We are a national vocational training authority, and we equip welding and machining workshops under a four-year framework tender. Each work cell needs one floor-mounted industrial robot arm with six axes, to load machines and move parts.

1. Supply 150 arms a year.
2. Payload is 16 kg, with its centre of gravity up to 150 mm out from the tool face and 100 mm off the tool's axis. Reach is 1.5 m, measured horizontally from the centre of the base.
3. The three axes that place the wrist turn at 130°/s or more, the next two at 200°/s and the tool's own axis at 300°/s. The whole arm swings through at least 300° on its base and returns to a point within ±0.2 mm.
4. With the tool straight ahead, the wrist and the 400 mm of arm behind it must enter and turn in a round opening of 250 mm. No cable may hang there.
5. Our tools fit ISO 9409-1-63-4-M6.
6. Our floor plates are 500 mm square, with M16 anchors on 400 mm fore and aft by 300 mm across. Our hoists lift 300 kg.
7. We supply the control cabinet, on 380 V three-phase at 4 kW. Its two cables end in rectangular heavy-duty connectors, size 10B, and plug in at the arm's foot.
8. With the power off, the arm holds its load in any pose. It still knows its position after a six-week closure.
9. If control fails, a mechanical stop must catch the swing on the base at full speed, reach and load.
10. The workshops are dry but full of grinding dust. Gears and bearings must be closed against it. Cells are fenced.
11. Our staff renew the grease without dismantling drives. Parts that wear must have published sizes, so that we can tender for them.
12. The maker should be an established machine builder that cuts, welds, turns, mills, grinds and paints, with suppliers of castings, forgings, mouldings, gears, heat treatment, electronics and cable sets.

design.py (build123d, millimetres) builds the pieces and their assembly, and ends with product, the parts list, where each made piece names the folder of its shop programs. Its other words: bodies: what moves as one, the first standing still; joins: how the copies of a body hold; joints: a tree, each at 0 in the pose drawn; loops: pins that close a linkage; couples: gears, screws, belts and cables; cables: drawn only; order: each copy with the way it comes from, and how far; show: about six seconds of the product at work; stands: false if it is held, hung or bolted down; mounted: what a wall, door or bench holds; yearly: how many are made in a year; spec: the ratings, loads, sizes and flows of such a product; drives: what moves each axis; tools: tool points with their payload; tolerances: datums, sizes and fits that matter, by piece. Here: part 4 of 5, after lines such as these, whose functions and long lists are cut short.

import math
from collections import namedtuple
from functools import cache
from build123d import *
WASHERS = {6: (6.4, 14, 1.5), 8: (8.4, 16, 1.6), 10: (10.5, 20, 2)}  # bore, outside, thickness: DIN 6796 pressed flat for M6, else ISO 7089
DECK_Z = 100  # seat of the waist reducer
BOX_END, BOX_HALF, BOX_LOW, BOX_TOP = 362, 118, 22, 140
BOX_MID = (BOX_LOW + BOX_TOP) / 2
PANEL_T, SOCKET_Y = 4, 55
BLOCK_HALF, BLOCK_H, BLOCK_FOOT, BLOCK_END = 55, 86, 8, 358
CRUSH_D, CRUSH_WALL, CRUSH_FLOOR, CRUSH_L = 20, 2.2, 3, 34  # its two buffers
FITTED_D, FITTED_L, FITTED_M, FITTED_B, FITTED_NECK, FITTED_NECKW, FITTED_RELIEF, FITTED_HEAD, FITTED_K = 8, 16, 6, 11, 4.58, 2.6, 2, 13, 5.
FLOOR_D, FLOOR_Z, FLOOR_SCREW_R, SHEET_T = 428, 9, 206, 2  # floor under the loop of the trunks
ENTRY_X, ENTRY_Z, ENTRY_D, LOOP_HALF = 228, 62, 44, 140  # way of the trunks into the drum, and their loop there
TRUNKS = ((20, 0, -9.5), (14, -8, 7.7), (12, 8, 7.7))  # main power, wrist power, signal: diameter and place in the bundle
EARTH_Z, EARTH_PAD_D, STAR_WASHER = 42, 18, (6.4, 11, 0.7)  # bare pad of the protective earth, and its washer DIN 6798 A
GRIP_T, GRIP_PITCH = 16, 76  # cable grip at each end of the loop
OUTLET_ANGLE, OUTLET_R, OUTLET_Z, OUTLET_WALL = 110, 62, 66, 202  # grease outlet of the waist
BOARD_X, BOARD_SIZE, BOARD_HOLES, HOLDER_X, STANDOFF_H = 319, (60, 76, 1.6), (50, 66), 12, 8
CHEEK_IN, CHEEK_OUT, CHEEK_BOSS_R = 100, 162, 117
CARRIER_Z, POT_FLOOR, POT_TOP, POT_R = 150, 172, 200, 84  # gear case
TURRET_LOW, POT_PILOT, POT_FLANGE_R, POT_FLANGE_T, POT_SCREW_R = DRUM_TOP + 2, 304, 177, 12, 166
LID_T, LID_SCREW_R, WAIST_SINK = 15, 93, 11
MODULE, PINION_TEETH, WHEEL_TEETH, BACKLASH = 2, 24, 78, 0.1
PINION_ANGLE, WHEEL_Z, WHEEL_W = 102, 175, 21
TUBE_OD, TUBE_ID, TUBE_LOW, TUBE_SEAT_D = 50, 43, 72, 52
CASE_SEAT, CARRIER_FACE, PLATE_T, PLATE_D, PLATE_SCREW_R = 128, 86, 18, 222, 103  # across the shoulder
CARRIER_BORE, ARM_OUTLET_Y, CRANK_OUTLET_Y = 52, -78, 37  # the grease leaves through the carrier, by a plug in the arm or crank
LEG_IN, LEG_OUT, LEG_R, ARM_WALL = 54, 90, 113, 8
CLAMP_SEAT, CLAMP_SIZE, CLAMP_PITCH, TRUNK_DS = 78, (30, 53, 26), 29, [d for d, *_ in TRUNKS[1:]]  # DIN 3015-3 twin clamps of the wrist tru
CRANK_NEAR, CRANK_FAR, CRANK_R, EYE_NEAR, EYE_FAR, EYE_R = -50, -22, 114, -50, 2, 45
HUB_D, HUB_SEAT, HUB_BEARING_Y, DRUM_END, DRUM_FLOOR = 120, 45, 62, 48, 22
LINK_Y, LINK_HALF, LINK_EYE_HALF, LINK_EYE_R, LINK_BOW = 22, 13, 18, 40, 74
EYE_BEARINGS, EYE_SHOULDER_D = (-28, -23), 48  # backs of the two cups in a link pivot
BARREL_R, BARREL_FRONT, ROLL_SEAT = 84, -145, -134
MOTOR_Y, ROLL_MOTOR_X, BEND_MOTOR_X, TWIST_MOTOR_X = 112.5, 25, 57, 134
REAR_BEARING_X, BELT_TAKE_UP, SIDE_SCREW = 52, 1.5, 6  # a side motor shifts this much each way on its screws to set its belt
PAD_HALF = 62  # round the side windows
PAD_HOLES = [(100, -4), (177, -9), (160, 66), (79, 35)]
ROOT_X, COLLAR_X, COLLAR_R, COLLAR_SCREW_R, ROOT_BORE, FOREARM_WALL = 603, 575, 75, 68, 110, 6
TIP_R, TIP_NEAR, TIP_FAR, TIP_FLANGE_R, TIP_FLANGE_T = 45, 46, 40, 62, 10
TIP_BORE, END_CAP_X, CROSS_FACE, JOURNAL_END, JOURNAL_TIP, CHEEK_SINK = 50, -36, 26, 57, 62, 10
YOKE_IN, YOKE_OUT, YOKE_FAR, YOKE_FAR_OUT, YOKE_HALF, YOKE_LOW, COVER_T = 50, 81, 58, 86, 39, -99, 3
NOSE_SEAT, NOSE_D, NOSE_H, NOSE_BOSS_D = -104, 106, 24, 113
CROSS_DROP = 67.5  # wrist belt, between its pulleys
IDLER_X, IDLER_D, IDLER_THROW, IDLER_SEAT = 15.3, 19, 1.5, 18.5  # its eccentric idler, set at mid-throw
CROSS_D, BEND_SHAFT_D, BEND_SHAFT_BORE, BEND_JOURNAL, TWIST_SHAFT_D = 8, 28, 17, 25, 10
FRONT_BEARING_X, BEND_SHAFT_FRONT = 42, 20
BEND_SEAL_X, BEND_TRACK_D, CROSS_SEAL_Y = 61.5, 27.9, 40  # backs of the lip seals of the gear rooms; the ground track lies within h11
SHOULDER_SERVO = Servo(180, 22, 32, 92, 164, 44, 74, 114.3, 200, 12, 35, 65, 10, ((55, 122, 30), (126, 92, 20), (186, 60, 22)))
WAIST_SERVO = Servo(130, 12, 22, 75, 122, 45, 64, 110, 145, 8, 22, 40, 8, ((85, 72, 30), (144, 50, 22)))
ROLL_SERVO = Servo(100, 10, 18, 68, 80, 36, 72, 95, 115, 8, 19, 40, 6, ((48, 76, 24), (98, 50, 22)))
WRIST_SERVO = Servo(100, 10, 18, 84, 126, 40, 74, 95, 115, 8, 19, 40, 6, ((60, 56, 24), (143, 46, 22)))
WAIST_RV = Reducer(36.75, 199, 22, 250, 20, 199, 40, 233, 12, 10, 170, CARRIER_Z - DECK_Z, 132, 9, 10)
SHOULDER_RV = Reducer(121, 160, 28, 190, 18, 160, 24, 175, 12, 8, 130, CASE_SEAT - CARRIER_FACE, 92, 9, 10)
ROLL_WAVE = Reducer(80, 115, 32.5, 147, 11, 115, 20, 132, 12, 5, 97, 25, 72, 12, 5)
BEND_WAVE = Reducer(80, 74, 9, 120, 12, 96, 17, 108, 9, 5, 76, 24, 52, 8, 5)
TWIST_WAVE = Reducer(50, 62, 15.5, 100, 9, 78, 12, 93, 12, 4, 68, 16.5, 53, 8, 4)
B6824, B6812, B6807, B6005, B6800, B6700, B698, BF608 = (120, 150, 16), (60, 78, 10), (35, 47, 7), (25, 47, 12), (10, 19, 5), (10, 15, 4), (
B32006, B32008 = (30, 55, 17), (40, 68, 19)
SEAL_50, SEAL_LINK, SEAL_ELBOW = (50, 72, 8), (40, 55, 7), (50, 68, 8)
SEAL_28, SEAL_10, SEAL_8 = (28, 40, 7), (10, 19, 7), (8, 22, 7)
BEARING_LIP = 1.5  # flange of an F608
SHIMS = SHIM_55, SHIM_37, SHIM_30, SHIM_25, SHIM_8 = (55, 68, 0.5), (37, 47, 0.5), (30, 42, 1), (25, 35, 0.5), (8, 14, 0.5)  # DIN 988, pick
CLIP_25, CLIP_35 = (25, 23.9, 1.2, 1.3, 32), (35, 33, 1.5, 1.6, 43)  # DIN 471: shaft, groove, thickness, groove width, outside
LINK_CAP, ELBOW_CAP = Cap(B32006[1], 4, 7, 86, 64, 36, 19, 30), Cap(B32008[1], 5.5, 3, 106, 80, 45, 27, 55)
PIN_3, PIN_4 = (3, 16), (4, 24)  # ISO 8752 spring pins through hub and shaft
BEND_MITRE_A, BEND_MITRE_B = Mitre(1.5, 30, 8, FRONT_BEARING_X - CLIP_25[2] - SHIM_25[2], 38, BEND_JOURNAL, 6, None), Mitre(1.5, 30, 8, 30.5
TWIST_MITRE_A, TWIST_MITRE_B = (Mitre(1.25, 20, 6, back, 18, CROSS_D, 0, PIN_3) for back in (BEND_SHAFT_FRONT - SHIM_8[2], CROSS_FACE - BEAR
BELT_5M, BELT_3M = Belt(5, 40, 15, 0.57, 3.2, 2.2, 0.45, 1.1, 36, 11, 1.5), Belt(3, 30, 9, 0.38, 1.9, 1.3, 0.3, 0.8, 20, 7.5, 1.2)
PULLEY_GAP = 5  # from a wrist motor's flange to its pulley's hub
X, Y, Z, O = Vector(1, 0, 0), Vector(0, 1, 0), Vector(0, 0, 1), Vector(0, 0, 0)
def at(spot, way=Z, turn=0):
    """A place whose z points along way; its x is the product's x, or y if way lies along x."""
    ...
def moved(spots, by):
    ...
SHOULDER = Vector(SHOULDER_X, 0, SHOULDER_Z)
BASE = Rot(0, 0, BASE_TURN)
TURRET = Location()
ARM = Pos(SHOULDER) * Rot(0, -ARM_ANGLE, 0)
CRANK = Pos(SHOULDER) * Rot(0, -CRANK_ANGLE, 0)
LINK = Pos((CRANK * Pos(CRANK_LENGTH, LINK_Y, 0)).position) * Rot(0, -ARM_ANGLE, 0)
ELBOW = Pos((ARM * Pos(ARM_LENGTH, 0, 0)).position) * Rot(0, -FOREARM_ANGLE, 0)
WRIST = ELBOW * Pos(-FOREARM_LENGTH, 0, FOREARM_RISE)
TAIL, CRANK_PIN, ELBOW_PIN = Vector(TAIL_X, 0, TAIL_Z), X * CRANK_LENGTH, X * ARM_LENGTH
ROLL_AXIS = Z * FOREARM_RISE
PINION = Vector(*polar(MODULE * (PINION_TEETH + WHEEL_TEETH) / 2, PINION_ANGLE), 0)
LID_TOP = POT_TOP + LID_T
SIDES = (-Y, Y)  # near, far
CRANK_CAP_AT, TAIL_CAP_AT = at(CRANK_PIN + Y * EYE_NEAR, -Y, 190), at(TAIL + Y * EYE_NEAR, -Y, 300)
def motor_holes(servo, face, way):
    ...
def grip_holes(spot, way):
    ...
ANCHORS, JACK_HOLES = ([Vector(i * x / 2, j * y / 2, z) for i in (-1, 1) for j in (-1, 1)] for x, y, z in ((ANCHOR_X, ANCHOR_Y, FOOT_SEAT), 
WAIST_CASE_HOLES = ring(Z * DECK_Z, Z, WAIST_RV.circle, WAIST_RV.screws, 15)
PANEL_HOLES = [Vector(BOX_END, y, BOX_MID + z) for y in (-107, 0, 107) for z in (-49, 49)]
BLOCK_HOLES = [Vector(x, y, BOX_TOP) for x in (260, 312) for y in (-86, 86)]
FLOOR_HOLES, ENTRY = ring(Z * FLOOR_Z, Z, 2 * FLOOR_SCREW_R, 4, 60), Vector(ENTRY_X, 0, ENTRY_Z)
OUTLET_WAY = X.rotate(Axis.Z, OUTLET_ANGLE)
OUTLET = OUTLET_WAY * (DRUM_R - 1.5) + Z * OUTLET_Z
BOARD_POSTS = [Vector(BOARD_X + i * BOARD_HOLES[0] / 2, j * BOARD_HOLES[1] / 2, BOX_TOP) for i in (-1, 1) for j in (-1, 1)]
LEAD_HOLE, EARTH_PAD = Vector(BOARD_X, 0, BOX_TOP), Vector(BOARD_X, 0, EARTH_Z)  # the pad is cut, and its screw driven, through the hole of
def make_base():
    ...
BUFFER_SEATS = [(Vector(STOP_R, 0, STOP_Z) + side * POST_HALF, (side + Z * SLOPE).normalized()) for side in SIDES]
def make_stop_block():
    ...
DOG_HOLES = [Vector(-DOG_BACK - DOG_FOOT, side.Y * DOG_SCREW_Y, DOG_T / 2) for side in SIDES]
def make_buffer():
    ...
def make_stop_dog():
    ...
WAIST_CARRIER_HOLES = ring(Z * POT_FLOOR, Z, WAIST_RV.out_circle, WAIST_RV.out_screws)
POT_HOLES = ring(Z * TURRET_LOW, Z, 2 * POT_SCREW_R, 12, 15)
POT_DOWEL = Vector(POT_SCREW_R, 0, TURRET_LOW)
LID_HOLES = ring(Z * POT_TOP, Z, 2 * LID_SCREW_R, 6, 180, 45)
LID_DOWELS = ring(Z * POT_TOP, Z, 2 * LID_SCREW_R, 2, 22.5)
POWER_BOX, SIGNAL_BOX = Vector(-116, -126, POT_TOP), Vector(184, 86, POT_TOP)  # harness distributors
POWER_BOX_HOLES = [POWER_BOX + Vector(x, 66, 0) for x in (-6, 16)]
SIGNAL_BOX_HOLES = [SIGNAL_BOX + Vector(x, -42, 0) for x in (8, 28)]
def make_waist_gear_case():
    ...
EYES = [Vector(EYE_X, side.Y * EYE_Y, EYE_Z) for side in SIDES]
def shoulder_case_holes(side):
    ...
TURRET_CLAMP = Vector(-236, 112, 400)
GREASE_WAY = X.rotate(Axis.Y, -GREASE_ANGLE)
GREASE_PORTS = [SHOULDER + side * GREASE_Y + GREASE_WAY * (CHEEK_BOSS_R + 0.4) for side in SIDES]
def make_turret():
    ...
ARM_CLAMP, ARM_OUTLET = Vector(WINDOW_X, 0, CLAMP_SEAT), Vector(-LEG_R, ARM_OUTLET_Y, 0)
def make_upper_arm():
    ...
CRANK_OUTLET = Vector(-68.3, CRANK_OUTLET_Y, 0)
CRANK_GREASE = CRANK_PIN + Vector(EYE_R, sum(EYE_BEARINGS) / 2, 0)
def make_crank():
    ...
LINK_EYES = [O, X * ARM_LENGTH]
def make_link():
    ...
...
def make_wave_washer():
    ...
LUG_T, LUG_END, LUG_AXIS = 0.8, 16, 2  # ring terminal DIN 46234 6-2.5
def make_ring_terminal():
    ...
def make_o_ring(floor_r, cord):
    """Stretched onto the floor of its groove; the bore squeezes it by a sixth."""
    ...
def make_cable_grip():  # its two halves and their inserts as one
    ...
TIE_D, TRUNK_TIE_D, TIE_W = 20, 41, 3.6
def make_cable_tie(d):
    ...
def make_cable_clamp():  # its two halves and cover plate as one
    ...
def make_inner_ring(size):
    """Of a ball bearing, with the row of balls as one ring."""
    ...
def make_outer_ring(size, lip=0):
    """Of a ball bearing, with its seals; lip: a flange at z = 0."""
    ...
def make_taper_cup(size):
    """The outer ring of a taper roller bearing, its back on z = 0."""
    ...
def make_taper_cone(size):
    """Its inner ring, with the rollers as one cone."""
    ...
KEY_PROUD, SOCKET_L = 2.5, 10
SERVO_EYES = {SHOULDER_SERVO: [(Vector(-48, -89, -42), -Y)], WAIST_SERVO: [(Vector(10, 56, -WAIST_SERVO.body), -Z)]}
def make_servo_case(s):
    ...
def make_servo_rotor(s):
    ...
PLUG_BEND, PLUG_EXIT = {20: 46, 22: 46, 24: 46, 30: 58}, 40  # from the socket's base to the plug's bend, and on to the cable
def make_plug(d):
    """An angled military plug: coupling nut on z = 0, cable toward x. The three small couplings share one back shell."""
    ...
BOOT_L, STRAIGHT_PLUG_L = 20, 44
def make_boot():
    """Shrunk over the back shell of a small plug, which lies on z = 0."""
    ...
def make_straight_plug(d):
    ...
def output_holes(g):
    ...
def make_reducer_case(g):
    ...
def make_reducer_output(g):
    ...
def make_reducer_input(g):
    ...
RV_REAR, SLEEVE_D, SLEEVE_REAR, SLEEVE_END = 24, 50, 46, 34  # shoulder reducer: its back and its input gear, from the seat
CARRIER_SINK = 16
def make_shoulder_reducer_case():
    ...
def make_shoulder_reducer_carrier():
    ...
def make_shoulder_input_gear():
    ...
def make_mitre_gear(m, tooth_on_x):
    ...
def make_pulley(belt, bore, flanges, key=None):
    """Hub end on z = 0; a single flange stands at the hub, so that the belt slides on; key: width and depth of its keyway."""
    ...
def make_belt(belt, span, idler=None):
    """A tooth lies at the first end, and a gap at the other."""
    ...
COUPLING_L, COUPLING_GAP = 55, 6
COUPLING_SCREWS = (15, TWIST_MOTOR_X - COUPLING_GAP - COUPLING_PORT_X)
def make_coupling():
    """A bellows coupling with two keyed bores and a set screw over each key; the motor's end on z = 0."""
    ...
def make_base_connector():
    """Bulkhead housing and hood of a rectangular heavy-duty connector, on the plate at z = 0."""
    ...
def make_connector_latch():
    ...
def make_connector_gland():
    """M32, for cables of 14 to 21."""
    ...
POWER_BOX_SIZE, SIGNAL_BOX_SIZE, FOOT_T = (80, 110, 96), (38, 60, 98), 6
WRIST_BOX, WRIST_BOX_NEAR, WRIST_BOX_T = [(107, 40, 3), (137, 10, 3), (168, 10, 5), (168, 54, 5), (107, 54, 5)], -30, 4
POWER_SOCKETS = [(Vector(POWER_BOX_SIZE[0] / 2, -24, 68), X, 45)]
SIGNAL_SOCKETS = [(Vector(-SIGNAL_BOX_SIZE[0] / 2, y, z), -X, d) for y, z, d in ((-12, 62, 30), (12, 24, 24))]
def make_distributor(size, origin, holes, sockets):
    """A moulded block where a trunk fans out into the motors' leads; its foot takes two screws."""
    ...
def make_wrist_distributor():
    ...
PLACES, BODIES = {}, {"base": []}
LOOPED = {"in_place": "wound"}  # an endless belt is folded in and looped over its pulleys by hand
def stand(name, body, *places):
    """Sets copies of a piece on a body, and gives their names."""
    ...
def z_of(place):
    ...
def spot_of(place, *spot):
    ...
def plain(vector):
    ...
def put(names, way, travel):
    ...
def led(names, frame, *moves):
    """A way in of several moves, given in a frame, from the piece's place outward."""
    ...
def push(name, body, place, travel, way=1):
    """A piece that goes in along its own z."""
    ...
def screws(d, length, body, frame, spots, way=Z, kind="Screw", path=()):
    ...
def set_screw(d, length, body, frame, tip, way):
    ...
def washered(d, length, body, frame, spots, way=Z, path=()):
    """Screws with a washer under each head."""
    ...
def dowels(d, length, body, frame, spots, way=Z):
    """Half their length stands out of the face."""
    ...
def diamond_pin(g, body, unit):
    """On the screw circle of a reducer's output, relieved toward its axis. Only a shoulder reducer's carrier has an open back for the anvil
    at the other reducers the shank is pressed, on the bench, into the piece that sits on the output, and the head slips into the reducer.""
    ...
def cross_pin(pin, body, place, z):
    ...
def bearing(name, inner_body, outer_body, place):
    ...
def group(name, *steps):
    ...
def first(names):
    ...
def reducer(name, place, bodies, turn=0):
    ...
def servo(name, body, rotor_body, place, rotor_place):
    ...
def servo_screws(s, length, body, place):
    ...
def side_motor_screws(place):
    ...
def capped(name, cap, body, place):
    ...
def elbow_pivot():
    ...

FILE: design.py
def link_pivots():
    eyes = [("crank", CRANK, CRANK_PIN, CRANK_CAP_AT), ("elbow housing", ELBOW, TAIL, TAIL_CAP_AT)]
    pins = [LINK * at(eye, -Y, -90) for eye in LINK_EYES]
    for body, frame, centre, _ in eyes:
        race = frame * at(centre + Y * EYE_BEARINGS[1], Y)
        yield put(stand("Link bearing cone", "link", race) + stand("Link bearing cup", body, race), Y, 80)
        yield push("Link seal", body, frame * at(centre + Y * EYE_FAR, -Y), 70, -1)
    yield group("link", first(stand("Link", "link", LINK)), *(step for pin in pins for step in (
        push("Link pin", "link", pin, 110, -1), push("Link spacer", "link", pin * Pos(0, 0, LINK_EYE_HALF), 80))))
    yield put(["@link"], Y, 150)
    for (body, frame, centre, cap), pin in zip(eyes, pins):
        race = frame * at(centre + Y * EYE_BEARINGS[0], -Y)
        yield put(stand("Link bearing cone", "link", race) + stand("Link bearing cup", body, race), -Y, 50)
        yield push("Shim 30x42", "link", pin * Pos(0, 0, PIN_END - SHIM_30[2]), 30)
        yield push("Link pin plate", "link", pin * Pos(0, 0, PIN_END), 30)
        yield screws(6, 16, "link", pin, moved(PIN_HOLES, Z * PIN_PLATE_T))
        yield from capped("Link cap", LINK_CAP, body, frame * cap)
    yield screws(6, 8, "elbow housing", ELBOW, [TAIL_GREASE - X * 3], X, "Set screw")  # it plugs the grease way
    yield screws(6, 8, "crank", CRANK, [CRANK_GREASE - X], X, "Set screw")  # and so does this one


WAIST_MOTOR_AT = at(PINION + Z * LID_TOP, -Z, -90)
SHOULDER_MOTOR_AT = [at(SHOULDER + side * (CHEEK_OUT + PLATE_T), -side, 90 - 90 * side.Y) for side in SIDES]
ROLL_MOTOR_AT, BEND_MOTOR_AT, TWIST_MOTOR_AT = (ELBOW * at(face, -X, turn) for face, turn in ((ROLL_MOTOR, 180), (BEND_MOTOR, 180), (TWIST_MOTOR, -90)))
PANEL_AT, EARTH_AT = BASE * at((BOX_END, 0, BOX_MID), X), BASE * at(EARTH_PAD + Z * STAR_WASHER[2], Z, -160)
CONNECTORS_AT = [PANEL_AT * Pos(side.Y * SOCKET_Y, 0, PANEL_T) for side in SIDES]
# each motor: its body, place, type, and the way that the lead of each plug leaves
MOTORS = {"waist": ("turret", WAIST_MOTOR_AT, WAIST_SERVO, (-Y, -Y - Z)),
          "shoulder": ("turret", SHOULDER_MOTOR_AT[0], SHOULDER_SERVO, (Vector(5, 1, 0), Vector(3, 1, 0), Vector(3, 2, 0))),
          "elbow": ("turret", SHOULDER_MOTOR_AT[1], SHOULDER_SERVO, (Vector(5, -1, 0), Vector(3, -1, 0), Vector(3, -2, 0))),
          "roll": ("elbow housing", ROLL_MOTOR_AT, ROLL_SERVO, (Vector(10, -1, 0), Vector(2, -1, 0))),
          "bend": ("elbow housing", BEND_MOTOR_AT, WRIST_SERVO, (Y, Y)),
          "twist": ("elbow housing", TWIST_MOTOR_AT, WRIST_SERVO, (-Z, Vector(-0.3, 0, -1)))}


def plug_place(motor, k):
    _, place, s, leads = MOTORS[motor]
    z, out, _ = s.sockets[k]
    socket = Plane(place * at((0, -out, -z), -Y))
    return Plane(origin=socket.origin, x_dir=leads[k] - socket.z_dir * leads[k].dot(socket.z_dir), z_dir=socket.z_dir).location


BOOTED = {"shoulder": [2], "elbow": [2], "roll": [0, 1], "bend": [0, 1], "twist": [0, 1]}
BOOT_JOINS = []
TIED = {"in_place": "tied"}
OUT_AT_THE_REAR = [(0, 0, 190), (450, 0, 0)]  # from inside the turret
DISTRIBUTORS = {"power": ("turret", Pos(POWER_BOX), POWER_SOCKETS), "signal": ("turret", Pos(SIGNAL_BOX), SIGNAL_SOCKETS)}
GRIPS_AT = BASE * at(ENTRY + X * GRIP_T, -X, 180), Pos(0, 0, LID_TOP)
OUTLET_FITTINGS_AT = BASE * at(OUTLET_WAY * OUTLET_R + Z * (DECK_Z - WAIST_RV.back), -Z, -OUTLET_ANGLE), BASE * at(OUTLET_WAY * OUTLET_WALL + Z * OUTLET_Z, -OUTLET_WAY)


def plug_in(*motors):
    for motor in motors:
        body, _, s, _ = MOTORS[motor]
        for k, (*_, d) in enumerate(s.sockets):
            plug = push(f"Plug {d}", body, plug_place(motor, k), SOCKET_L + 3)
            yield plug
            if k in BOOTED.get(motor, []):
                end = plug_place(motor, k) * at((PLUG_EXIT, 0, PLUG_BEND[d]), X, 90)
                boot, tie = push("Boot", body, end, 10), first(stand("Cable tie", body, end * Pos(0, 0, BOOT_L - TIE_W - 2))) | TIED
                BOOT_JOINS.extend([[*boot["put"], *plug["put"], "glue"], [*tie["put"], *boot["put"], "tie"]])
                yield from (boot, tie)


def trunk_plug_place(box, k):
    _, frame, sockets = DISTRIBUTORS[box]
    return frame * at(*sockets[k][:2])


def plug_trunks(box, draw, *way_out):
    """A plug is drawn off its socket, brought to the middle plane and led out."""
    body, frame, sockets = DISTRIBUTORS[box]
    for k, (spot, way, d) in enumerate(sockets):
        yield led(stand(f"Trunk plug {d}", body, trunk_plug_place(box, k)), frame, way * draw, way_out[0], Y * -(frame * Pos(spot)).position.Y, *way_out[1:])


def build_base():
    yield first(stand("Base", "base", BASE))
    yield screws(16, 20, "base", BASE, JACK_HOLES, kind="Painted screw")
    yield push("Star washer", "base", BASE * Pos(EARTH_PAD), 120)
    yield led(stand("Earth terminal", "base", EARTH_AT), BASE, (0, 0, 15), (80, 0, 0))
    yield push("Washer 6", "base", EARTH_AT * Pos(0, 0, LUG_T), 120)
    yield screws(6, 12, "base", EARTH_AT, [Z * (LUG_T + WASHERS[6][2])], kind="Earth screw", path=[(0, 0, 130)])
    yield push("Tube fitting", "base", OUTLET_FITTINGS_AT[1], 20)
    yield screws(8, 8, "base", BASE, [OUTLET - OUTLET_WAY * 0.5], OUTLET_WAY, "Grease plug")


def close_base():
    """The grip is screwed down through the open box. The plate is wired in front of it, on the loops of the trunks' cores, which then fold in behind it."""
    yield led(stand("Cable grip", "base", GRIPS_AT[0]), BASE, (20, 0, 0), (0, 0, BOX_MID - ENTRY_Z), (140, 0, 0))
    yield screws(5, 25, "base", BASE, grip_holes(ENTRY + X * GRIP_T, X), X, path=[(160, 0, 0)])
    yield push("Connector plate", "base", PANEL_AT, 30)
    yield screws(5, 12, "base", BASE, moved(PANEL_HOLES, X * PANEL_T), X)
    for place in CONNECTORS_AT:
        yield put([copy for part in ("hood", "latch", "gland") for copy in stand(f"Connector {part}", "base", place)], z_of(place), 40)
        yield screws(4, 8, "base", place, [(u, v, 4) for u, v in SOCKET_HOLES])


def build_battery():
    """It comes last, as it comes off to change the cells: the block slides out from under the turret's ring, and lifts."""
    yield put(stand("Standoff", "base", *(BASE * Pos(post) for post in BOARD_POSTS)), Z, 40)
    yield push("Battery board", "base", BASE * Pos(BOARD_X, 0, BOX_TOP + STANDOFF_H), 40)
    yield screws(3, 5, "base", BASE, moved(BOARD_POSTS, Z * (STANDOFF_H + BOARD_SIZE[2])))
    yield group("stop block", first(stand("Stop block", "base", BASE)), *(step for spot, way in BUFFER_SEATS for step in (
        push("Buffer", "base", BASE * at(spot, way), 30), screws(5, 8, "base", BASE * at(spot, way), [Z * CRUSH_FLOOR], path=[(0, 0, CRUSH_L + 10)]))))
    yield led(["@stop block"], BASE, (25, 0, 0), (0, 0, 200))
    yield put(stand("Fitted screw", "base", *(BASE * Pos(spot + Z * (BLOCK_FOOT - 1 - FITTED_L)) for spot in BLOCK_HOLES)), Z, 200)


def build_waist():
    g, deck = WAIST_RV, Pos(0, 0, DECK_Z)
    wheel = Pos(0, 0, WHEEL_Z) * Rot(0, 0, PINION_ANGLE)
    pinion = Pos(PINION + Z * WHEEL_Z) * Rot(0, 0, PINION_ANGLE + 180 - 180 / PINION_TEETH)
    yield group("waist reducer",
                first(stand("Waist reducer case", "base", BASE * deck) + stand("Waist reducer output", "turret", deck) + stand("Waist reducer input", "waist input", deck * Rot(0, 0, PINION_ANGLE))),
                push("Shaft seal 50", "base", deck * Pos(0, 0, -g.back), 20, -1), push("Tube elbow", "base", OUTLET_FITTINGS_AT[0], 20))
    yield put(["@waist reducer"], Z, 150)
    yield screws(g.screw, 40, "base", BASE, moved(WAIST_CASE_HOLES, Z * g.flange_t))
    yield group("gear case", first(stand("Waist gear case", "turret", TURRET)), diamond_pin(g, "turret", deck))
    yield group("turret", first(stand("Turret", "turret", TURRET)), dowels(6, 20, "turret", TURRET, [POT_DOWEL], -Z), put(["@gear case"], -Z, 80),
                *washered(8, 35, "turret", TURRET, moved(POT_HOLES, Z * -POT_FLANGE_T), -Z),
                put(stand("Stop dog", "turret", Pos(0, 0, TURRET_LOW)), -X, 40), screws(8, 35, "turret", TURRET, moved(DOG_HOLES, Z * TURRET_LOW), -X))
    yield put(["@turret"], Z, 120)
    yield from washered(g.out_screw, 30, "turret", TURRET, moved(WAIST_CARRIER_HOLES, Z * -WAIST_SINK), path=OUT_AT_THE_REAR)
    yield led(stand("Power distributor", "turret", Pos(POWER_BOX)), TURRET, (0, 0, 6), (30, 0, 0), (0, 0, 110), (0, -POWER_BOX.Y, 0), (0, 0, 520))
    yield screws(5, 16, "turret", TURRET, moved(POWER_BOX_HOLES, Z * FOOT_T), path=OUT_AT_THE_REAR)
    yield led(stand("Signal distributor", "turret", Pos(SIGNAL_BOX)), TURRET, (0, 0, 0.8), (-110, -60, 0), (0, 0, 620))
    yield screws(5, 16, "turret", TURRET, moved(SIGNAL_BOX_HOLES, Z * FOOT_T), path=OUT_AT_THE_REAR)
    yield led(stand("Waist wheel", "waist input", wheel), TURRET, *OUT_AT_THE_REAR)
    yield screws(5, 20, "waist input", TURRET, [spot_of(wheel, *spot) for spot in WHEEL_HOLES], path=OUT_AT_THE_REAR)
    yield led(stand("Dowel 6x20", "turret", *(Pos(spot - Z * 9) for spot in LID_DOWELS)), TURRET, *OUT_AT_THE_REAR)
    yield led(stand("Waist gear cover", "turret", Pos(0, 0, POT_TOP)), TURRET, (0, 0, 120), (0, -31, 0), (450, 0, 0))
    yield led(stand("Cable tube", "turret", Pos(0, 0, TUBE_LOW)), TURRET, (0, 0, 260), (450, 0, 0))
    yield screws(6, 25, "turret", TURRET, moved(LID_HOLES, Z * LID_T), path=OUT_AT_THE_REAR)
    yield screws(8, 8, "turret", TURRET, [LID_PLUG + Z * (POT_TOP - 0.5)], kind="Grease plug")
    yield group("waist motor", servo("Waist", "turret", "waist rotor", WAIST_MOTOR_AT, pinion * at(Z * WAIST_SERVO.reach, -Z)),
                push("Waist pinion", "waist rotor", pinion, 50, -1), set_screw(6, 8, "waist rotor", pinion, (-WAIST_SERVO.shaft / 2, 0, PINION_SCREW.Z), -X),
                *(push("Eye bolt M6", "turret", WAIST_MOTOR_AT * at(spot, way, 90), 20) for spot, way in SERVO_EYES[WAIST_SERVO]), *plug_in("waist"))
    yield led(["@waist motor"], TURRET, (0, 0, 50), (0, -PINION.Y, 0), (0, 0, 620))
    yield screws(WAIST_SERVO.screw, 25, "turret", TURRET, motor_holes(WAIST_SERVO, PINION + Z * (LID_TOP + WAIST_SERVO.flange), Z), path=[(0, 0, 190), (0, -PINION.Y, 0), (450, 0, 0)])
    yield from (*plug_trunks("power", 40, Z * 4, Z * 600), *plug_trunks("signal", 50, Z * 60, Z * 600))
    yield put(stand("Eye bolt M12", "turret", *(Pos(spot) for spot in EYES)), Z, 30)


def build_shoulder():
    g, s = SHOULDER_RV, SHOULDER_SERVO
    yield group("crank hub", first(stand("Crank hub", "crank", CRANK * at(Y * HUB_SEAT, Y))), put(bearing("Bearing 6824", "crank", "upper arm", CRANK * at(Y * HUB_BEARING_Y, Y)), -Y, 50),
                diamond_pin(g, "crank", CRANK * at(Y * (HUB_SEAT + g.out_face), -Y)))
    yield group("crank", first(stand("Crank", "crank", CRANK)), push("End cap 52", "crank", CRANK * at(Y * (DRUM_FLOOR + 1), Y), 40),
                screws(10, 10, "crank", CRANK, [CRANK_OUTLET + X * 0.5], -X, "Grease plug"))
    yield group("upper arm", first(stand("Upper arm", "upper arm", ARM)), push("End cap 52", "upper arm", ARM * at(-Y * (LEG_IN + 1), -Y), 50),
                screws(10, 10, "upper arm", ARM, [ARM_OUTLET + X], -X, "Grease plug"), put(["@crank"], Plane(CRANK).x_dir - Plane(ARM).x_dir, 330), put(["@crank hub"], Y, 70))
    yield put(["@upper arm"], Z, 330)
    for side, motor, frame, body, rotor, length in zip(SIDES, SHOULDER_MOTOR_AT, (ARM, CRANK), ("upper arm", "crank"), ("shoulder rotor", "elbow rotor"), (70, 110)):
        case, carrier, plate = at(SHOULDER + side * CASE_SEAT, -side), frame * at(side * CASE_SEAT, -side), at(SHOULDER + side * CHEEK_OUT, side)
        yield group(f"{rotor} reducer", first(stand("Shoulder reducer case", "turret", case) + stand("Shoulder reducer carrier", body, carrier)),
                    diamond_pin(g, body, carrier))
        yield put([f"@{rotor} reducer"], side, 100)
        yield screws(g.screw, 35, "turret", TURRET, moved(shoulder_case_holes(side), side * g.flange_t), side)
        yield screws(g.out_screw, length, body, carrier, moved(output_holes(g), Z * (CARRIER_SINK - RV_REAR - g.out_face)), -Z)
        yield group(f"{rotor} plate", first(stand("Motor plate", "turret", plate)), push("Shaft seal 50", "turret", plate * at(Z * (PLATE_SEAL_Z + SEAL_50[2]), -Z), 30, -1),
                    first(stand("O-ring", "turret", plate * Pos(0, 0, O_RING_Z))) | {"in_place": "opened"})
        yield put([f"@{rotor} plate"], side, 40)
        yield screws(6, 25, "turret", plate, moved(PLATE_HOLES, Z * -PLATE_SINK))
        yield group(f"{rotor} motor", servo("Shoulder", "turret", rotor, motor, at(motor.position, -side)), push("Shoulder input gear", rotor, case, 90),
                    screws(8, 35, rotor, case, [Z * (SLEEVE_END - 3)]), *(push("Eye bolt M6", "turret", motor * at(spot, way, 20), 20) for spot, way in SERVO_EYES[s]))
        yield put([f"@{rotor} motor"], side, 120)
        yield servo_screws(s, 35, "turret", motor)
    yield put(stand("Painted grease nipple", "turret", *(at(spot, GREASE_WAY) for spot in GREASE_PORTS)), GREASE_WAY, 15)


BEND_SHAFT_AT, TWIST_SHAFT_AT = WRIST * at(O, X), WRIST * at(O, X, 90)

UPPER_CROSS_AT, LOWER_CROSS_AT = WRIST * at(O, -Y, 180), WRIST * at(Z * -CROSS_DROP, -Y, -90)
BEND_UNIT_AT, TWIST_UNIT_AT, ROLL_UNIT_AT = WRIST * at(Y * TIP_FAR, Y), WRIST * at(Z * NOSE_SEAT, -Z), ELBOW * at(ROLL_AXIS + X * ROLL_SEAT, -X)
TOOL_AT = TWIST_UNIT_AT * Pos(0, 0, TWIST_WAVE.out_face)


def key_in(name, key, body, shaft, r, z):
    return push(name, body, shaft * at((r - key[3], 0, z), X), 20)


def mitre_pin(m, body, place):
    return cross_pin(m.pin, body, place, mitre_fixing(m))


def cross_shaft(body, carrier, pulley, place, *way_in):
    """A cross shaft with its two flanged bearings, the lip seal between them, mitre gear and pulley. The gear's shim sets the mesh, the pulley's the end play; way_in: how the pieces leave the gear room."""
    hub = place * Pos(0, 0, WRIST_PULLEY_Z)
    yield push("Shaft seal 8", carrier, place * at(Z * CROSS_SEAL_Y, -Z), 60, -1)
    yield led(bearing("Bearing F608", body, carrier, place * Pos(0, 0, CROSS_FACE - BEARING_LIP)), place, (0, 0, -8), *way_in)
    yield put(bearing("Bearing F608", body, carrier, place * at(Z * (JOURNAL_END + BEARING_LIP), -Z)), z_of(place), 40)
    yield led(stand("Shim 8x14", body, place * Pos(0, 0, TWIST_MITRE_B.back)), place, *way_in)
    yield led(stand("Cross shaft gear", body, place), place, *way_in)
    yield group(body, first(stand("Cross shaft", body, place)), push(pulley, body, hub, 40), cross_pin(PIN_3, body, hub, pulley_screw(BELT_3M)),
                push("Shim 8x14", body, hub * at(O, -Z), 60))
    yield put([f"@{body}"], z_of(place), 90)
    yield mitre_pin(TWIST_MITRE_B, body, place)


def build_wrist():
    bend, twist, tool = BEND_SHAFT_AT, TWIST_SHAFT_AT, TOOL_AT
    twist_gear, steady = WRIST * at(Z * -CROSS_DROP, -Z, 90), bend * Pos(0, 0, STEADY_Z)
    yield group("twist shaft", first(stand("Twist shaft", "twist shaft", twist)), push("Shim 8x14", "twist shaft", twist * Pos(0, 0, TWIST_SHOULDER - SHIM_8[2]), 30, -1),
                put(bearing("Bearing 698", "twist shaft", "bend shaft", twist * Pos(0, 0, BEND_SHAFT_FRONT)), -z_of(twist), 30), push("Shim 8x14", "twist shaft", twist * Pos(0, 0, TWIST_MITRE_A.back), 30, -1),
                push("Twist drive gear", "twist shaft", twist, 30, -1), mitre_pin(TWIST_MITRE_A, "twist shaft", twist),
                put(bearing("Bearing 6700", "twist shaft", "bend shaft", steady), z_of(twist), 460), push("Steady bush", "bend shaft", steady, 460),
                first(stand("Steady O-ring", "bend shaft", steady * Pos(0, 0, sum(STEADY_GROOVE[:2]) / 2))) | {"in_place": "opened"})
    yield group("drive shafts", first(stand("Bend shaft", "bend shaft", bend)),
                put(bearing("Bearing 6005", "bend shaft", "forearm", bend * Pos(0, 0, FRONT_BEARING_X)), -z_of(bend), 50),
                push("Circlip 25", "bend shaft", bend * Pos(0, 0, FRONT_BEARING_X - CLIP_25[2]), 40, -1), push("Shim 25x35", "bend shaft", bend * Pos(0, 0, BEND_MITRE_A.back), 40, -1),
                *(key_in("Key 6x4x14", KEY_6X4, "bend shaft", bend, BEND_JOURNAL / 2, z) for z in BEND_KEYS),
                push("Bend drive gear", "bend shaft", bend, 40, -1), set_screw(4, 4, "bend shaft", bend, (BEND_JOURNAL / 2 + KEY_6X4[1] - KEY_6X4[3], 0, mitre_fixing(BEND_MITRE_A)), X),
                put(["@twist shaft"], -z_of(bend), 890), push("Shaft seal 10", "bend shaft", bend * at(Z * TWIST_SEAL_Z, -Z), 50, -1),
                put(bearing("Bearing 6800", "twist shaft", "bend shaft", twist * Pos(0, 0, BEND_SHAFT_END - B6800[2])), z_of(bend), 50),
                key_in("Key 3x3x12", KEY_3X3, "twist shaft", twist, TWIST_SHAFT_D / 2, TWIST_KEY))
    yield group("bend unit", first(reducer("Bend", BEND_UNIT_AT, ("forearm", "yoke", "bend input"))), push("Bend input gear", "bend input", WRIST * at(O, Y), 30, -1),
                mitre_pin(BEND_MITRE_B, "bend input", WRIST * at(O, Y)))
    yield group("yoke cheek", first(stand("Yoke cheek", "yoke", WRIST)), diamond_pin(BEND_WAVE, "yoke", BEND_UNIT_AT))
    yield group("twist unit", first(reducer("Twist", TWIST_UNIT_AT, ("yoke", "tool flange", "twist input"), 90)), push("Twist drive gear", "twist input", twist_gear, 30, -1),
                mitre_pin(TWIST_MITRE_A, "twist input", twist_gear))
    yield group("tool flange", first(stand("Tool flange", "tool flange", tool)), diamond_pin(TWIST_WAVE, "tool flange", TWIST_UNIT_AT))
    yield group("yoke", first(stand("Yoke", "yoke", WRIST)), *cross_shaft("lower cross shaft", "yoke", "Lower wrist pulley", LOWER_CROSS_AT, (70, 0, 0)),
                put(["@twist unit"], z_of(tool), 60), push("Nose ring", "yoke", TWIST_UNIT_AT, 40), screws(TWIST_WAVE.screw, 25, "yoke", TWIST_UNIT_AT, moved(NOSE_RING_HOLES, Z * -NOSE_SINK)),
                put(["@tool flange"], z_of(tool), 30), screws(TWIST_WAVE.out_screw, 16, "tool flange", tool, moved(TOOL_FLANGE_HOLES, Z * -TOOL_SINK)),
                screws(6, 8, "yoke", WRIST, moved(YOKE_PORTS, X * 0.5), -X, "Grease plug"))
    yield group("forearm", first(stand("Forearm", "forearm", WRIST)), push("Shaft seal 28", "forearm", WRIST * at(X * BEND_SEAL_X, -X), 130),
                put(["@drive shafts"], -z_of(bend), 940), *cross_shaft("upper cross shaft", "forearm", "Upper wrist pulley", UPPER_CROSS_AT, (9, 0, 0), (0, 0, -90)),
                put(["@bend unit"], Y, 60), screws(BEND_WAVE.screw, 20, "forearm", WRIST, moved(BEND_CASE_HOLES, Y * (1 - TIP_FLANGE_T)), -Y, "Painted screw"),
                push("End cap 50", "forearm", WRIST * at(X * END_CAP_X, X), 30, -1), put(bearing("Bearing 6807", "forearm", "yoke", WRIST * at(Y * -YOKE_IN, -Y)), -Y, 40),
                push("Circlip 35", "forearm", WRIST * at(Y * -JOURNAL_END, -Y), 30),
                *(screws(6, 8, "forearm", WRIST, [spot - way * 0.5], way, "Grease plug") for spot, way in TIP_PORTS), put(["@yoke"], -Y, 160),
                put(["@yoke cheek"], Y, 40), screws(BEND_WAVE.out_screw, 20, "yoke", WRIST, moved(BEND_OUTPUT_HOLES, Y * -CHEEK_SINK), Y),
                screws(6, 30, "yoke", WRIST, moved(CHEEK_HOLES, Y * (YOKE_FAR_OUT - YOKE_FAR - CHEEK_SINK)), Y), dowels(5, 16, "yoke", WRIST, CHEEK_DOWELS, Y) | {"travel": 45},
                first(stand("Wrist belt", "yoke", LOWER_CROSS_AT * at(Z * (WRIST_PULLEY_Z + belt_middle(BELT_3M)), -Z, 180))) | LOOPED,
                push("Belt idler", "yoke", WRIST * at(IDLER, -Y), 40), screws(4, 25, "yoke", WRIST, [IDLER_SCREW - Y * IDLER_SEAT], -Y),
                push("Yoke cover", "yoke", WRIST * at(Y * -YOKE_OUT, -Y), 20), screws(4, 10, "yoke", WRIST, moved(COVER_HOLES, Y * -COVER_T), -Y, "Painted button screw"))


def belt_motor(name, rotor, motor, turn):
    """A side motor with its pulley; turn brings a groove or a tooth to the belt's end."""
    shaft = ELBOW * at(motor, -X, turn)
    hub = shaft * Pos(0, 0, PULLEY_GAP)
    return group(f"{rotor} motor", servo(name, "elbow housing", rotor, ELBOW * at(motor, -X, 180), shaft), push("Motor pulley", rotor, hub, 50),
                 set_screw(4, 6, rotor, hub, (-WRIST_SERVO.shaft / 2, 0, pulley_screw(BELT_5M)), -X))


def build_elbow():
    g, back, half_pitch = ROLL_WAVE, z_of(BEND_SHAFT_AT), 180 / BELT_5M.teeth
    cup, flange = ELBOW * at(ROLL_AXIS + X * ROLL_INPUT_X, X), ROLL_UNIT_AT * Pos(0, 0, g.out_face)
    rotor = ELBOW * at(TWIST_MOTOR, -X, -90)
    coupling = rotor * Pos(0, 0, COUPLING_GAP)
    holder = ELBOW * at(HOLDER_SEAT, X)
    yield group("bearing holder", first(stand("Bearing holder", "elbow housing", holder)), push("Shim 37x47", "elbow housing", holder * Pos(0, 0, HOLDER_FLOOR), 30),
                push("Wave washer", "elbow housing", holder * Pos(0, 0, HOLDER_FLOOR + SHIM_37[2]), 30),  # it draws the shaft back onto its front bearing
                put(bearing("Bearing 6005", "bend shaft", "elbow housing", holder * Pos(0, 0, -B6005[2])), back, 30))
    yield group("roll pulley", first(stand("Roll pulley", "roll input", cup)), put(bearing("Bearing 6812", "roll input", "elbow housing", cup * Pos(0, 0, CUP_BEARING_Z)), -back, 100))
    yield group("roll unit", first(reducer("Roll", ROLL_UNIT_AT, ("elbow housing", "forearm", "roll input"))), put(["@roll pulley"], z_of(cup), 20),
                screws(4, 12, "roll input", cup, moved(ROLL_PULLEY_HOLES, Z * CUP_FLOOR)))
    yield group("roll flange", first(stand("Roll flange", "forearm", flange)), diamond_pin(g, "forearm", ROLL_UNIT_AT), push("Diamond pin 5x16", "forearm", flange * Pos(COLLAR_SCREW_R, 0, FLANGE_T), 20))
    yield belt_motor("Roll", "roll rotor", ROLL_MOTOR, half_pitch)
    yield belt_motor("Wrist", "bend rotor", BEND_MOTOR, half_pitch)
    yield group("twist motor", servo("Wrist", "elbow housing", "twist shaft", TWIST_MOTOR_AT, rotor), push("Coupling", "twist shaft", coupling, 50),
                set_screw(4, 4, "twist shaft", coupling, (WRIST_SERVO.shaft / 2 + KEY_PROUD, 0, COUPLING_SCREWS[0]), X))
    yield group("elbow", first(stand("Elbow housing", "elbow housing", ELBOW)), put(["@roll unit"], -back, 180), screws(g.screw, 20, "elbow housing", ELBOW, moved(ROLL_CASE_HOLES, X * -g.flange_t), -X),
                put(["@roll flange"], z_of(flange), 30), screws(g.out_screw, 20, "forearm", flange, ROLL_FLANGE_HOLES),
                put(["@forearm"], -back, 320),
                *(screws(5, 40, "forearm", WRIST, [(COLLAR_X, hole.Y, hole.Z)], -X, "Painted screw", [(-50, 0, 0), (0, 3 * hole.Y, 3 * hole.Z)]) for hole in COLLAR_HOLES),
                first(stand("Motor belt", "elbow housing", ELBOW * at(ROLL_AXIS + X * ROLL_BELT_X, X, 180))) | LOOPED,
                push("Bend shaft pulley", "bend shaft", ELBOW * at(ROLL_AXIS + X * REAR_BEARING_X, -X), 130, -1),
                first(stand("Motor belt", "elbow housing", ELBOW * at(ROLL_AXIS + X * BEND_BELT_X, X))) | LOOPED,
                put(["@bearing holder"], back, 110), screws(4, 16, "elbow housing", holder, HOLDER_HOLES, path=[(0, 0, 100)]),
                push("Circlip 25", "bend shaft", BEND_SHAFT_AT * Pos(0, 0, REAR_BEARING_Z + B6005[2]), 100),
                put(["@roll rotor motor"], back, 70), *side_motor_screws(ROLL_MOTOR_AT),
                put(["@bend rotor motor"], back, 70), *side_motor_screws(BEND_MOTOR_AT),
                put(stand("Belt cover", "elbow housing", *(ELBOW * at(window, -X) for window in BELT_WINDOWS)), -back, 20),
                screws(4, 10, "elbow housing", ELBOW, moved(BELT_COVER_SCREWS, X * -SHEET_T), -X, "Painted button screw"),
                put(["@twist motor"], back, 90), servo_screws(WRIST_SERVO, 25, "elbow housing", TWIST_MOTOR_AT),
                screws(4, 10, "twist shaft", coupling, [(TWIST_SHAFT_D / 2 + KEY_3X3[1] - KEY_3X3[3] + 10, 0, COUPLING_SCREWS[1])], X, "Set screw", [(60, 0, 0)]),
                screws(8, 8, "elbow housing", ELBOW, [COUPLING_PORT + Z * 1.5], kind="Grease plug"))
    yield put(["@elbow"], Z, 200)
    yield from elbow_pivot()
    yield from link_pivots()


def build_harness():
    """Each distributor comes with its motor leads, and the wrist's also with its two trunks, which are threaded under the elbow's pin and down the arm; the signal one plugs in
    in the turret. Three trunks go on through the waist with loose crimp contacts, which click into the base's inserts. Clamps and grips are closed on them afterwards."""
    yield put(stand("Wrist distributor", "elbow housing", ELBOW), Y, 110)
    yield screws(4, 12, "elbow housing", ELBOW, [(x, PAD_HALF + WRIST_BOX_T, z) for x, z in PAD_HOLES], Y)
    for body, clamp, aside, reach in (("turret", at(TURRET_CLAMP, X, 90), [(0, 0, 30), (0, 40, 0)], 520), ("upper arm", ARM * at(ARM_CLAMP, -Z, 180), [], 150)):
        yield led(stand("Cable clamp", body, clamp), clamp, *aside, (0, 0, reach))
        yield screws(8, 40, body, clamp, [Z * CLAMP_SIZE[2]], path=[(0, 0, reach)])
    yield from plug_in("shoulder", "elbow", "roll", "bend", "twist")
    yield led(stand("Cable grip", "turret", GRIPS_AT[1]), TURRET, *OUT_AT_THE_REAR)
    yield screws(5, 25, "turret", TURRET, grip_holes(Z * (LID_TOP + GRIP_T), Z), path=OUT_AT_THE_REAR)
    yield first(stand("Trunk tie", "turret", trunk_plug_place("power", 0) * Pos(0, 0, STRAIGHT_PLUG_L - TIE_W - 1.5))) | TIED
    yield push("Base floor", "base", BASE * Pos(0, 0, FLOOR_Z - SHEET_T), 20, -1)
    yield screws(5, 12, "base", BASE, moved(FLOOR_HOLES, Z * -SHEET_T), -Z)


ORDER = [*build_base(), *build_waist(), *build_shoulder(), *build_wrist(), *build_elbow(), *build_harness(), *close_base(), *build_battery()]


def copies(name, piece):
    return [place * piece for place in PLACES[name]]


if __name__ == "__main__":
    assembly = Compound(children=[
        *copies("Base", make_base()),  # Base
        *copies("Stop block", make_stop_block()),  # Stop block
        *copies("Buffer", make_buffer()),  # Buffer
        *copies("Stop dog", make_stop_dog()),  # Stop dog
        *copies("Connector plate", make_connector_plate()),  # Connector plate
        *copies("Base floor", make_base_floor()),  # Base floor
        *copies("Battery board", make_battery_board()),  # Battery board
        *copies("Turret", make_turret()),  # Turret
        *copies("Waist gear case", make_waist_gear_case()),  # Waist gear case
        *copies("Waist wheel", make_waist_wheel()),  # Waist wheel
        *copies("Waist pinion", make_waist_pinion()),  # Waist pinion
        *copies("Waist gear cover", make_waist_gear_cover()),  # Waist gear cover
        *copies("Cable tube", make_cable_tube()),  # Cable tube
        *copies("Motor plate", make_motor_plate()),  # Motor plate
        *copies("Upper arm", make_upper_arm()),  # Upper arm
        *copies("Crank", make_crank()),  # Crank
        *copies("Crank hub", make_crank_hub()),  # Crank hub
        *copies("Link", make_link()),  # Link
        *copies("Link pin", make_link_pin()),  # Link pin
        *copies("Link pin plate", make_link_pin_plate()),  # Link pin plate
        *copies("Link spacer", make_link_spacer()),  # Link spacer
        *copies("Link cap", make_link_cap()),  # Link cap
        *copies("Elbow pin", make_elbow_pin()),  # Elbow pin
        *copies("Elbow spacer", make_elbow_spacer()),  # Elbow spacer
        *copies("Elbow cap", make_elbow_cap()),  # Elbow cap
        *copies("Elbow housing", make_elbow_housing()),  # Elbow housing
        *copies("Belt cover", make_belt_cover()),  # Belt cover
        *copies("Roll pulley", make_roll_pulley()),  # Roll pulley
        *copies("Bearing holder", make_bearing_holder()),  # Bearing holder
        *copies("Roll flange", make_roll_flange()),  # Roll flange
        *copies("Forearm", make_forearm()),  # Forearm
        *copies("Bend shaft", make_bend_shaft()),  # Bend shaft
        *copies("Twist shaft", make_twist_shaft()),  # Twist shaft
        *copies("Steady bush", make_steady_bush()),  # Steady bush
        *copies("Cross shaft", make_cross_shaft()),  # Cross shaft
        *copies("Yoke", make_yoke()),  # Yoke
        *copies("Yoke cheek", make_yoke_cheek()),  # Yoke cheek
        *copies("Yoke cover", make_yoke_cover()),  # Yoke cover
        *copies("Nose ring", make_nose_ring()),  # Nose ring
        *copies("Tool flange", make_tool_flange()),  # Tool flange
        *copies("Waist servo", make_servo_case(WAIST_SERVO)),  # Waist servo
        *copies("Waist rotor", make_servo_rotor(WAIST_SERVO)),  # Waist rotor
        *copies("Shoulder servo", make_servo_case(SHOULDER_SERVO)),  # Shoulder servo
        *copies("Shoulder rotor", make_servo_rotor(SHOULDER_SERVO)),  # Shoulder rotor
        *copies("Roll servo", make_servo_case(ROLL_SERVO)),  # Roll servo
        *copies("Roll rotor", make_servo_rotor(ROLL_SERVO)),  # Roll rotor
        *copies("Wrist servo", make_servo_case(WRIST_SERVO)),  # Wrist servo
        *copies("Wrist rotor", make_servo_rotor(WRIST_SERVO)),  # Wrist rotor
        *copies("Shoulder reducer case", make_shoulder_reducer_case()),  # Shoulder reducer case
        *copies("Shoulder reducer carrier", make_shoulder_reducer_carrier()),  # Shoulder reducer carrier
        *copies("Shoulder input gear", make_shoulder_input_gear()),  # Shoulder input gear
        *copies("Waist reducer case", make_reducer_case(WAIST_RV)),  # Waist reducer case
        *copies("Waist reducer output", make_reducer_output(WAIST_RV)),  # Waist reducer output
        *copies("Waist reducer input", make_reducer_input(WAIST_RV)),  # Waist reducer input
        *copies("Roll reducer case", make_reducer_case(ROLL_WAVE)),  # Roll reducer case
        *copies("Roll reducer output", make_reducer_output(ROLL_WAVE)),  # Roll reducer output
        *copies("Roll reducer input", make_reducer_input(ROLL_WAVE)),  # Roll reducer input
        *copies("Bend reducer case", make_reducer_case(BEND_WAVE)),  # Bend reducer case
        *copies("Bend reducer output", make_reducer_output(BEND_WAVE)),  # Bend reducer output
        *copies("Bend reducer input", make_reducer_input(BEND_WAVE)),  # Bend reducer input
        *copies("Twist reducer case", make_reducer_case(TWIST_WAVE)),  # Twist reducer case
        *copies("Twist reducer output", make_reducer_output(TWIST_WAVE)),  # Twist reducer output
        *copies("Twist reducer input", make_reducer_input(TWIST_WAVE)),  # Twist reducer input
        *copies("Bend drive gear", make_mitre_gear(BEND_MITRE_A, True)),  # Bend drive gear
        *copies("Bend input gear", make_mitre_gear(BEND_MITRE_B, False)),  # Bend input gear
        *copies("Twist drive gear", make_mitre_gear(TWIST_MITRE_A, True)),  # Twist drive gear
        *copies("Cross shaft gear", make_mitre_gear(TWIST_MITRE_B, False)),  # Cross shaft gear
        *copies("Motor pulley", make_pulley(BELT_5M, WRIST_SERVO.shaft, 1, (WRIST_SERVO.key, 2.8))),  # Motor pulley
        *copies("Bend shaft pulley", make_pulley(BELT_5M, BEND_JOURNAL, 2, (KEY_6X4[0], 1.8))),  # Bend shaft pulley
        *copies("Upper wrist pulley", make_pulley(BELT_3M, CROSS_D, 2)),  # Upper wrist pulley
        *copies("Lower wrist pulley", make_pulley(BELT_3M, CROSS_D, 1)),  # Lower wrist pulley
        *copies("Motor belt", make_belt(BELT_5M, MOTOR_Y)),  # Motor belt
        *copies("Wrist belt", make_belt(BELT_3M, CROSS_DROP, IDLER_X)),  # Wrist belt
        *copies("Belt idler", make_idler()),  # Belt idler
        *copies("Coupling", make_coupling()),  # Coupling
        *copies("Bearing 6824 inner ring", make_inner_ring(B6824)),  # Bearing 6824 inner ring
        *copies("Bearing 6824 outer ring", make_outer_ring(B6824)),  # Bearing 6824 outer ring
        *copies("Bearing 6812 inner ring", make_inner_ring(B6812)),  # Bearing 6812 inner ring
        *copies("Bearing 6812 outer ring", make_outer_ring(B6812)),  # Bearing 6812 outer ring
        *copies("Bearing 6807 inner ring", make_inner_ring(B6807)),  # Bearing 6807 inner ring
        *copies("Bearing 6807 outer ring", make_outer_ring(B6807)),  # Bearing 6807 outer ring
        *copies("Bearing 6005 inner ring", make_inner_ring(B6005)),  # Bearing 6005 inner ring
        *copies("Bearing 6005 outer ring", make_outer_ring(B6005)),  # Bearing 6005 outer ring
        *copies("Bearing 6800 inner ring", make_inner_ring(B6800)),  # Bearing 6800 inner ring
        *copies("Bearing 6800 outer ring", make_outer_ring(B6800)),  # Bearing 6800 outer ring
        *copies("Bearing 6700 inner ring", make_inner_ring(B6700)),  # Bearing 6700 inner ring
        *copies("Bearing 6700 outer ring", make_outer_ring(B6700)),  # Bearing 6700 outer ring
        *copies("Bearing 698 inner ring", make_inner_ring(B698)),  # Bearing 698 inner ring
        *copies("Bearing 698 outer ring", make_outer_ring(B698)),  # Bearing 698 outer ring
        *copies("Bearing F608 inner ring", make_inner_ring(BF608)),  # Bearing F608 inner ring
        *copies("Bearing F608 outer ring", make_outer_ring(BF608, BEARING_LIP)),  # Bearing F608 outer ring
        *copies("Link bearing cone", make_taper_cone(B32006)),  # Link bearing cone
        *copies("Link bearing cup", make_taper_cup(B32006)),  # Link bearing cup
        *copies("Link seal", make_seal(SEAL_LINK)),  # Link seal
        *copies("Elbow bearing cone", make_taper_cone(B32008)),  # Elbow bearing cone
        *copies("Elbow bearing cup", make_taper_cup(B32008)),  # Elbow bearing cup
        *copies("Elbow seal", make_seal(SEAL_ELBOW)),  # Elbow seal
        *copies("Shaft seal 50", make_seal(SEAL_50)),  # Shaft seal 50
        *copies("Shaft seal 28", make_seal((BEND_TRACK_D, *SEAL_28[1:]))),  # Shaft seal 28
        *copies("Shaft seal 10", make_seal((SEAL_10[0], 2 * SMALL_SEAT_R, SEAL_10[2]))),  # Shaft seal 10
        *copies("Shaft seal 8", make_seal(SEAL_8)),  # Shaft seal 8
        *copies("O-ring", make_o_ring(PLATE_PILOT_R - O_RING_DEPTH, O_RING_CORD)),  # O-ring
        *copies("Steady O-ring", make_o_ring(STEADY_R - STEADY_GROOVE[2], STEADY_CORD)),  # Steady O-ring
        *copies("End cap 50", make_end_cap(TIP_BORE)),  # End cap 50
        *copies("End cap 52", make_end_cap(CARRIER_BORE)),  # End cap 52
        *copies("Shim 55x68", make_shim(SHIM_55)),  # Shim 55x68
        *copies("Shim 37x47", make_shim(SHIM_37)),  # Shim 37x47
        *copies("Shim 30x42", make_shim(SHIM_30)),  # Shim 30x42
        *copies("Shim 25x35", make_shim(SHIM_25)),  # Shim 25x35
        *copies("Shim 8x14", make_shim(SHIM_8)),  # Shim 8x14
        *copies("Washer 6", make_shim(WASHERS[6])),  # Washer 6
        *copies("Washer 8", make_shim(WASHERS[8])),  # Washer 8
        *copies("Washer 10", make_shim(WASHERS[10])),  # Washer 10
        *copies("Wave washer", make_wave_washer()),  # Wave washer
        *copies("Star washer", make_star_washer()),  # Star washer
        *copies("Earth terminal", make_ring_terminal()),  # Earth terminal
        *copies("Grease nipple", make_grease_nipple()),  # Grease nipple
        *copies("Painted grease nipple", make_grease_nipple()),  # Painted grease nipple
        *copies("Collar plug", make_collar_plug()),  # Collar plug
        *copies("Tube fitting", make_tube_fitting(False)),  # Tube fitting
        *copies("Tube elbow", make_tube_fitting(True)),  # Tube elbow
        *copies("Standoff", make_standoff()),  # Standoff
        *copies("Eye bolt M12", make_eye_bolt(12)),  # Eye bolt M12
        *copies("Eye bolt M6", make_eye_bolt(6)),  # Eye bolt M6
        *copies("Connector hood", make_base_connector()),  # Connector hood
        *copies("Connector latch", make_connector_latch()),  # Connector latch
        *copies("Connector gland", make_connector_gland()),  # Connector gland
        *copies("Power distributor", make_distributor(POWER_BOX_SIZE, POWER_BOX, POWER_BOX_HOLES, POWER_SOCKETS)),  # Power distributor
        *copies("Signal distributor", make_distributor(SIGNAL_BOX_SIZE, SIGNAL_BOX, SIGNAL_BOX_HOLES, SIGNAL_SOCKETS)),  # Signal distributor
        *copies("Wrist distributor", make_wrist_distributor()),  # Wrist distributor
        *copies("Cable clamp", make_cable_clamp()),  # Cable clamp
        *copies("Cable grip", make_cable_grip()),  # Cable grip
        *copies("Cable tie", make_cable_tie(TIE_D)),  # Cable tie
        *copies("Trunk tie", make_cable_tie(TRUNK_TIE_D)),  # Trunk tie
        *copies("Boot", make_boot()),  # Boot
        *copies("Trunk plug 24", make_straight_plug(24)),  # Trunk plug 24
        *copies("Trunk plug 30", make_straight_plug(30)),  # Trunk plug 30
        *copies("Trunk plug 45", make_straight_plug(45)),  # Trunk plug 45
        *copies("Plug 20", make_plug(20)),  # Plug 20
        *copies("Plug 22", make_plug(22)),  # Plug 22
        *copies("Plug 24", make_plug(24)),  # Plug 24
        *copies("Plug 30", make_plug(30)),  # Plug 30
        *copies("Key 6x4x14", make_key(KEY_6X4)),  # Key 6x4x14
        *copies("Key 3x3x12", make_key(KEY_3X3)),  # Key 3x3x12
        *copies("Circlip 25", make_circlip(CLIP_25)),  # Circlip 25
        *copies("Circlip 35", make_circlip(CLIP_35)),  # Circlip 35
        *copies("Spring pin 3x16", make_spring_pin(PIN_3)),  # Spring pin 3x16
        *copies("Spring pin 4x24", make_spring_pin(PIN_4)),  # Spring pin 4x24
        *copies("Diamond pin 12x30", make_diamond_pin(12, 30)),  # Diamond pin 12x30

        *copies("Diamond pin 5x16", make_diamond_pin(5, 16)),  # Diamond pin 5x16
        *copies("Fitted screw", make_fitted_screw()),  # Fitted screw
        *copies("Dowel 6x20", make_dowel(6, 20)),  # Dowel 6x20
        *copies("Dowel 5x16", make_dowel(5, 16)),  # Dowel 5x16
        *copies("Screw M3x5", make_screw(3, 5)),  # Screw M3x5
        *copies("Screw M4x8", make_screw(4, 8)),  # Screw M4x8
        *copies("Screw M4x12", make_screw(4, 12)),  # Screw M4x12
        *copies("Screw M4x16", make_screw(4, 16)),  # Screw M4x16
        *copies("Screw M4x25", make_screw(4, 25)),  # Screw M4x25
        *copies("Screw M5x8", make_screw(5, 8)),  # Screw M5x8
        *copies("Screw M5x12", make_screw(5, 12)),  # Screw M5x12
        *copies("Screw M5x16", make_screw(5, 16)),  # Screw M5x16
        *copies("Screw M5x20", make_screw(5, 20)),  # Screw M5x20
        *copies("Screw M5x25", make_screw(5, 25)),  # Screw M5x25
        *copies("Screw M6x16", make_screw(6, 16)),  # Screw M6x16
        *copies("Screw M6x25", make_screw(6, 25)),  # Screw M6x25
        *copies("Screw M6x30", make_screw(6, 30)),  # Screw M6x30
        *copies("Screw M8x25", make_screw(8, 25)),  # Screw M8x25
        *copies("Screw M8x35", make_screw(8, 35)),  # Screw M8x35
        *copies("Screw M8x40", make_screw(8, 40)),  # Screw M8x40
        *copies("Screw M10x30", make_screw(10, 30)),  # Screw M10x30
        *copies("Screw M10x40", make_screw(10, 40)),  # Screw M10x40
        *copies("Screw M10x70", make_screw(10, 70)),  # Screw M10x70
        *copies("Screw M10x110", make_screw(10, 110)),  # Screw M10x110
        *copies("Screw M12x35", make_screw(12, 35)),  # Screw M12x35
        *copies("Earth screw M6x12", make_screw(6, 12)),  # Earth screw M6x12
        *copies("Grease plug M6x8", make_set_screw(6, 8)),  # Grease plug M6x8
        *copies("Grease plug M8x8", make_set_screw(8, 8)),  # Grease plug M8x8
        *copies("Grease plug M10x10", make_set_screw(10, 10)),  # Grease plug M10x10
        *copies("Painted button screw M4x10", make_button_screw(4, 10)),  # Painted button screw M4x10
        *copies("Painted screw M5x20", make_screw(5, 20)),  # Painted screw M5x20
        *copies("Painted screw M5x40", make_screw(5, 40)),  # Painted screw M5x40
        *copies("Painted screw M16x20", make_screw(16, 20)),  # Painted screw M16x20
        *copies("Set screw M4x4", make_set_screw(4, 4)),  # Set screw M4x4
        *copies("Set screw M4x6", make_set_screw(4, 6)),  # Set screw M4x6
        *copies("Set screw M4x10", make_set_screw(4, 10)),  # Set screw M4x10
        *copies("Set screw M6x8", make_set_screw(6, 8)),  # Set screw M6x8
    ])


# ================================================================ harness
BEND_RADIUS = 3.2  # in cable diameters
CORES_D = 8  # a bundle of loose cores
# Each wrist trunk has 450 or more between the arm's clamp and its sleeve, of which the folded elbow takes 409.
ELBOW_BOW, ELBOW_RUN = [(338, 65), (398, -32), (477, 58)], 96  # corners of that slack in the arm, and the last one's distance from the distributor
ORANGE, AMBER, BLACK = "#e9662b paint", "#ea7d24 paint", "black rubber"


def on(body, frame, *spots):
    return [(body, spot_of(frame, *spot)) for spot in spots]


def into_plug(motor, k, straight):
    """The last corner of a lead, and its end in the plug."""
    body, _, s, _ = MOTORS[motor]
    return on(body, plug_place(motor, k), *((PLUG_EXIT + run, 0, PLUG_BEND[s.sockets[k][2]]) for run in (straight, 0)))


def cable(d, *runs, finish=BLACK, radius=0):
    """Straight from corner to corner, with a bend at each."""
    stations = [station for run in runs for station in run]
    ways = [(b - a).normalized() for (_, a), (_, b) in zip(stations, stations[1:])]
    through = [(*stations[0], ways[0])]
    for (body, corner), before, after in zip(stations[1:], ways, ways[1:]):
        run = (radius or BEND_RADIUS * d) * math.tan(math.radians(before.get_angle(after)) / 2)
        through += [(body, corner - before * run, before), (body, corner + after * run, after)]
    return {"d": d, "finish": finish, "through": [[body, plain(spot), plain(way)] for body, spot, way in (*through, (*stations[-1], ways[-1]))]}


def in_turret(*spots):
    return on("turret", TURRET, *spots)


def in_elbow(*spots):
    return on("elbow housing", ELBOW, *spots)


def into_box(box, k, straight):
    """The last corner of a trunk, and its end in its plug."""
    return on(DISTRIBUTORS[box][0], trunk_plug_place(box, k), *((0, 0, STRAIGHT_PLUG_L + run) for run in (straight, 0)))


def through_the_waist(k, top):
    """From the first grip once round the drum like a clock spring, and up through the tube and the second grip.
    The 1.1 m between the grips wind and unwind with the waist, and twist by 155 degrees a metre at most."""
    _, u, v = TRUNKS[k]
    high, low, side = ENTRY_Z + v, FLOOR_Z + 22 + 1.25 * v, LOOP_HALF + u
    return (on("base", BASE, (ENTRY_X + GRIP_T, -u, high), (side, -u, high), (side, -side, low), (-side, -side, low), (-side, side, low), (u, side, low))
            + in_turret((u, v, low), (u, v, top)))


def service_loop(start, turn, end):
    """A trunk's sheath ends at the grip. Its cores go on in bundles, across the box and back to their insert, so that the plate can be drawn 130 out; start and end are (y, z), turn is (y, z near the grip, z near the insert)."""
    x0, x1 = ENTRY_X + GRIP_T + 28, INSERT_X - 28
    return cable(CORES_D, on("base", BASE, (ENTRY_X + GRIP_T, *start), (x0, *start), (x0, turn[0], turn[1]), (x1, turn[0], turn[2]), (x1, *end), (INSERT_X, *end)))
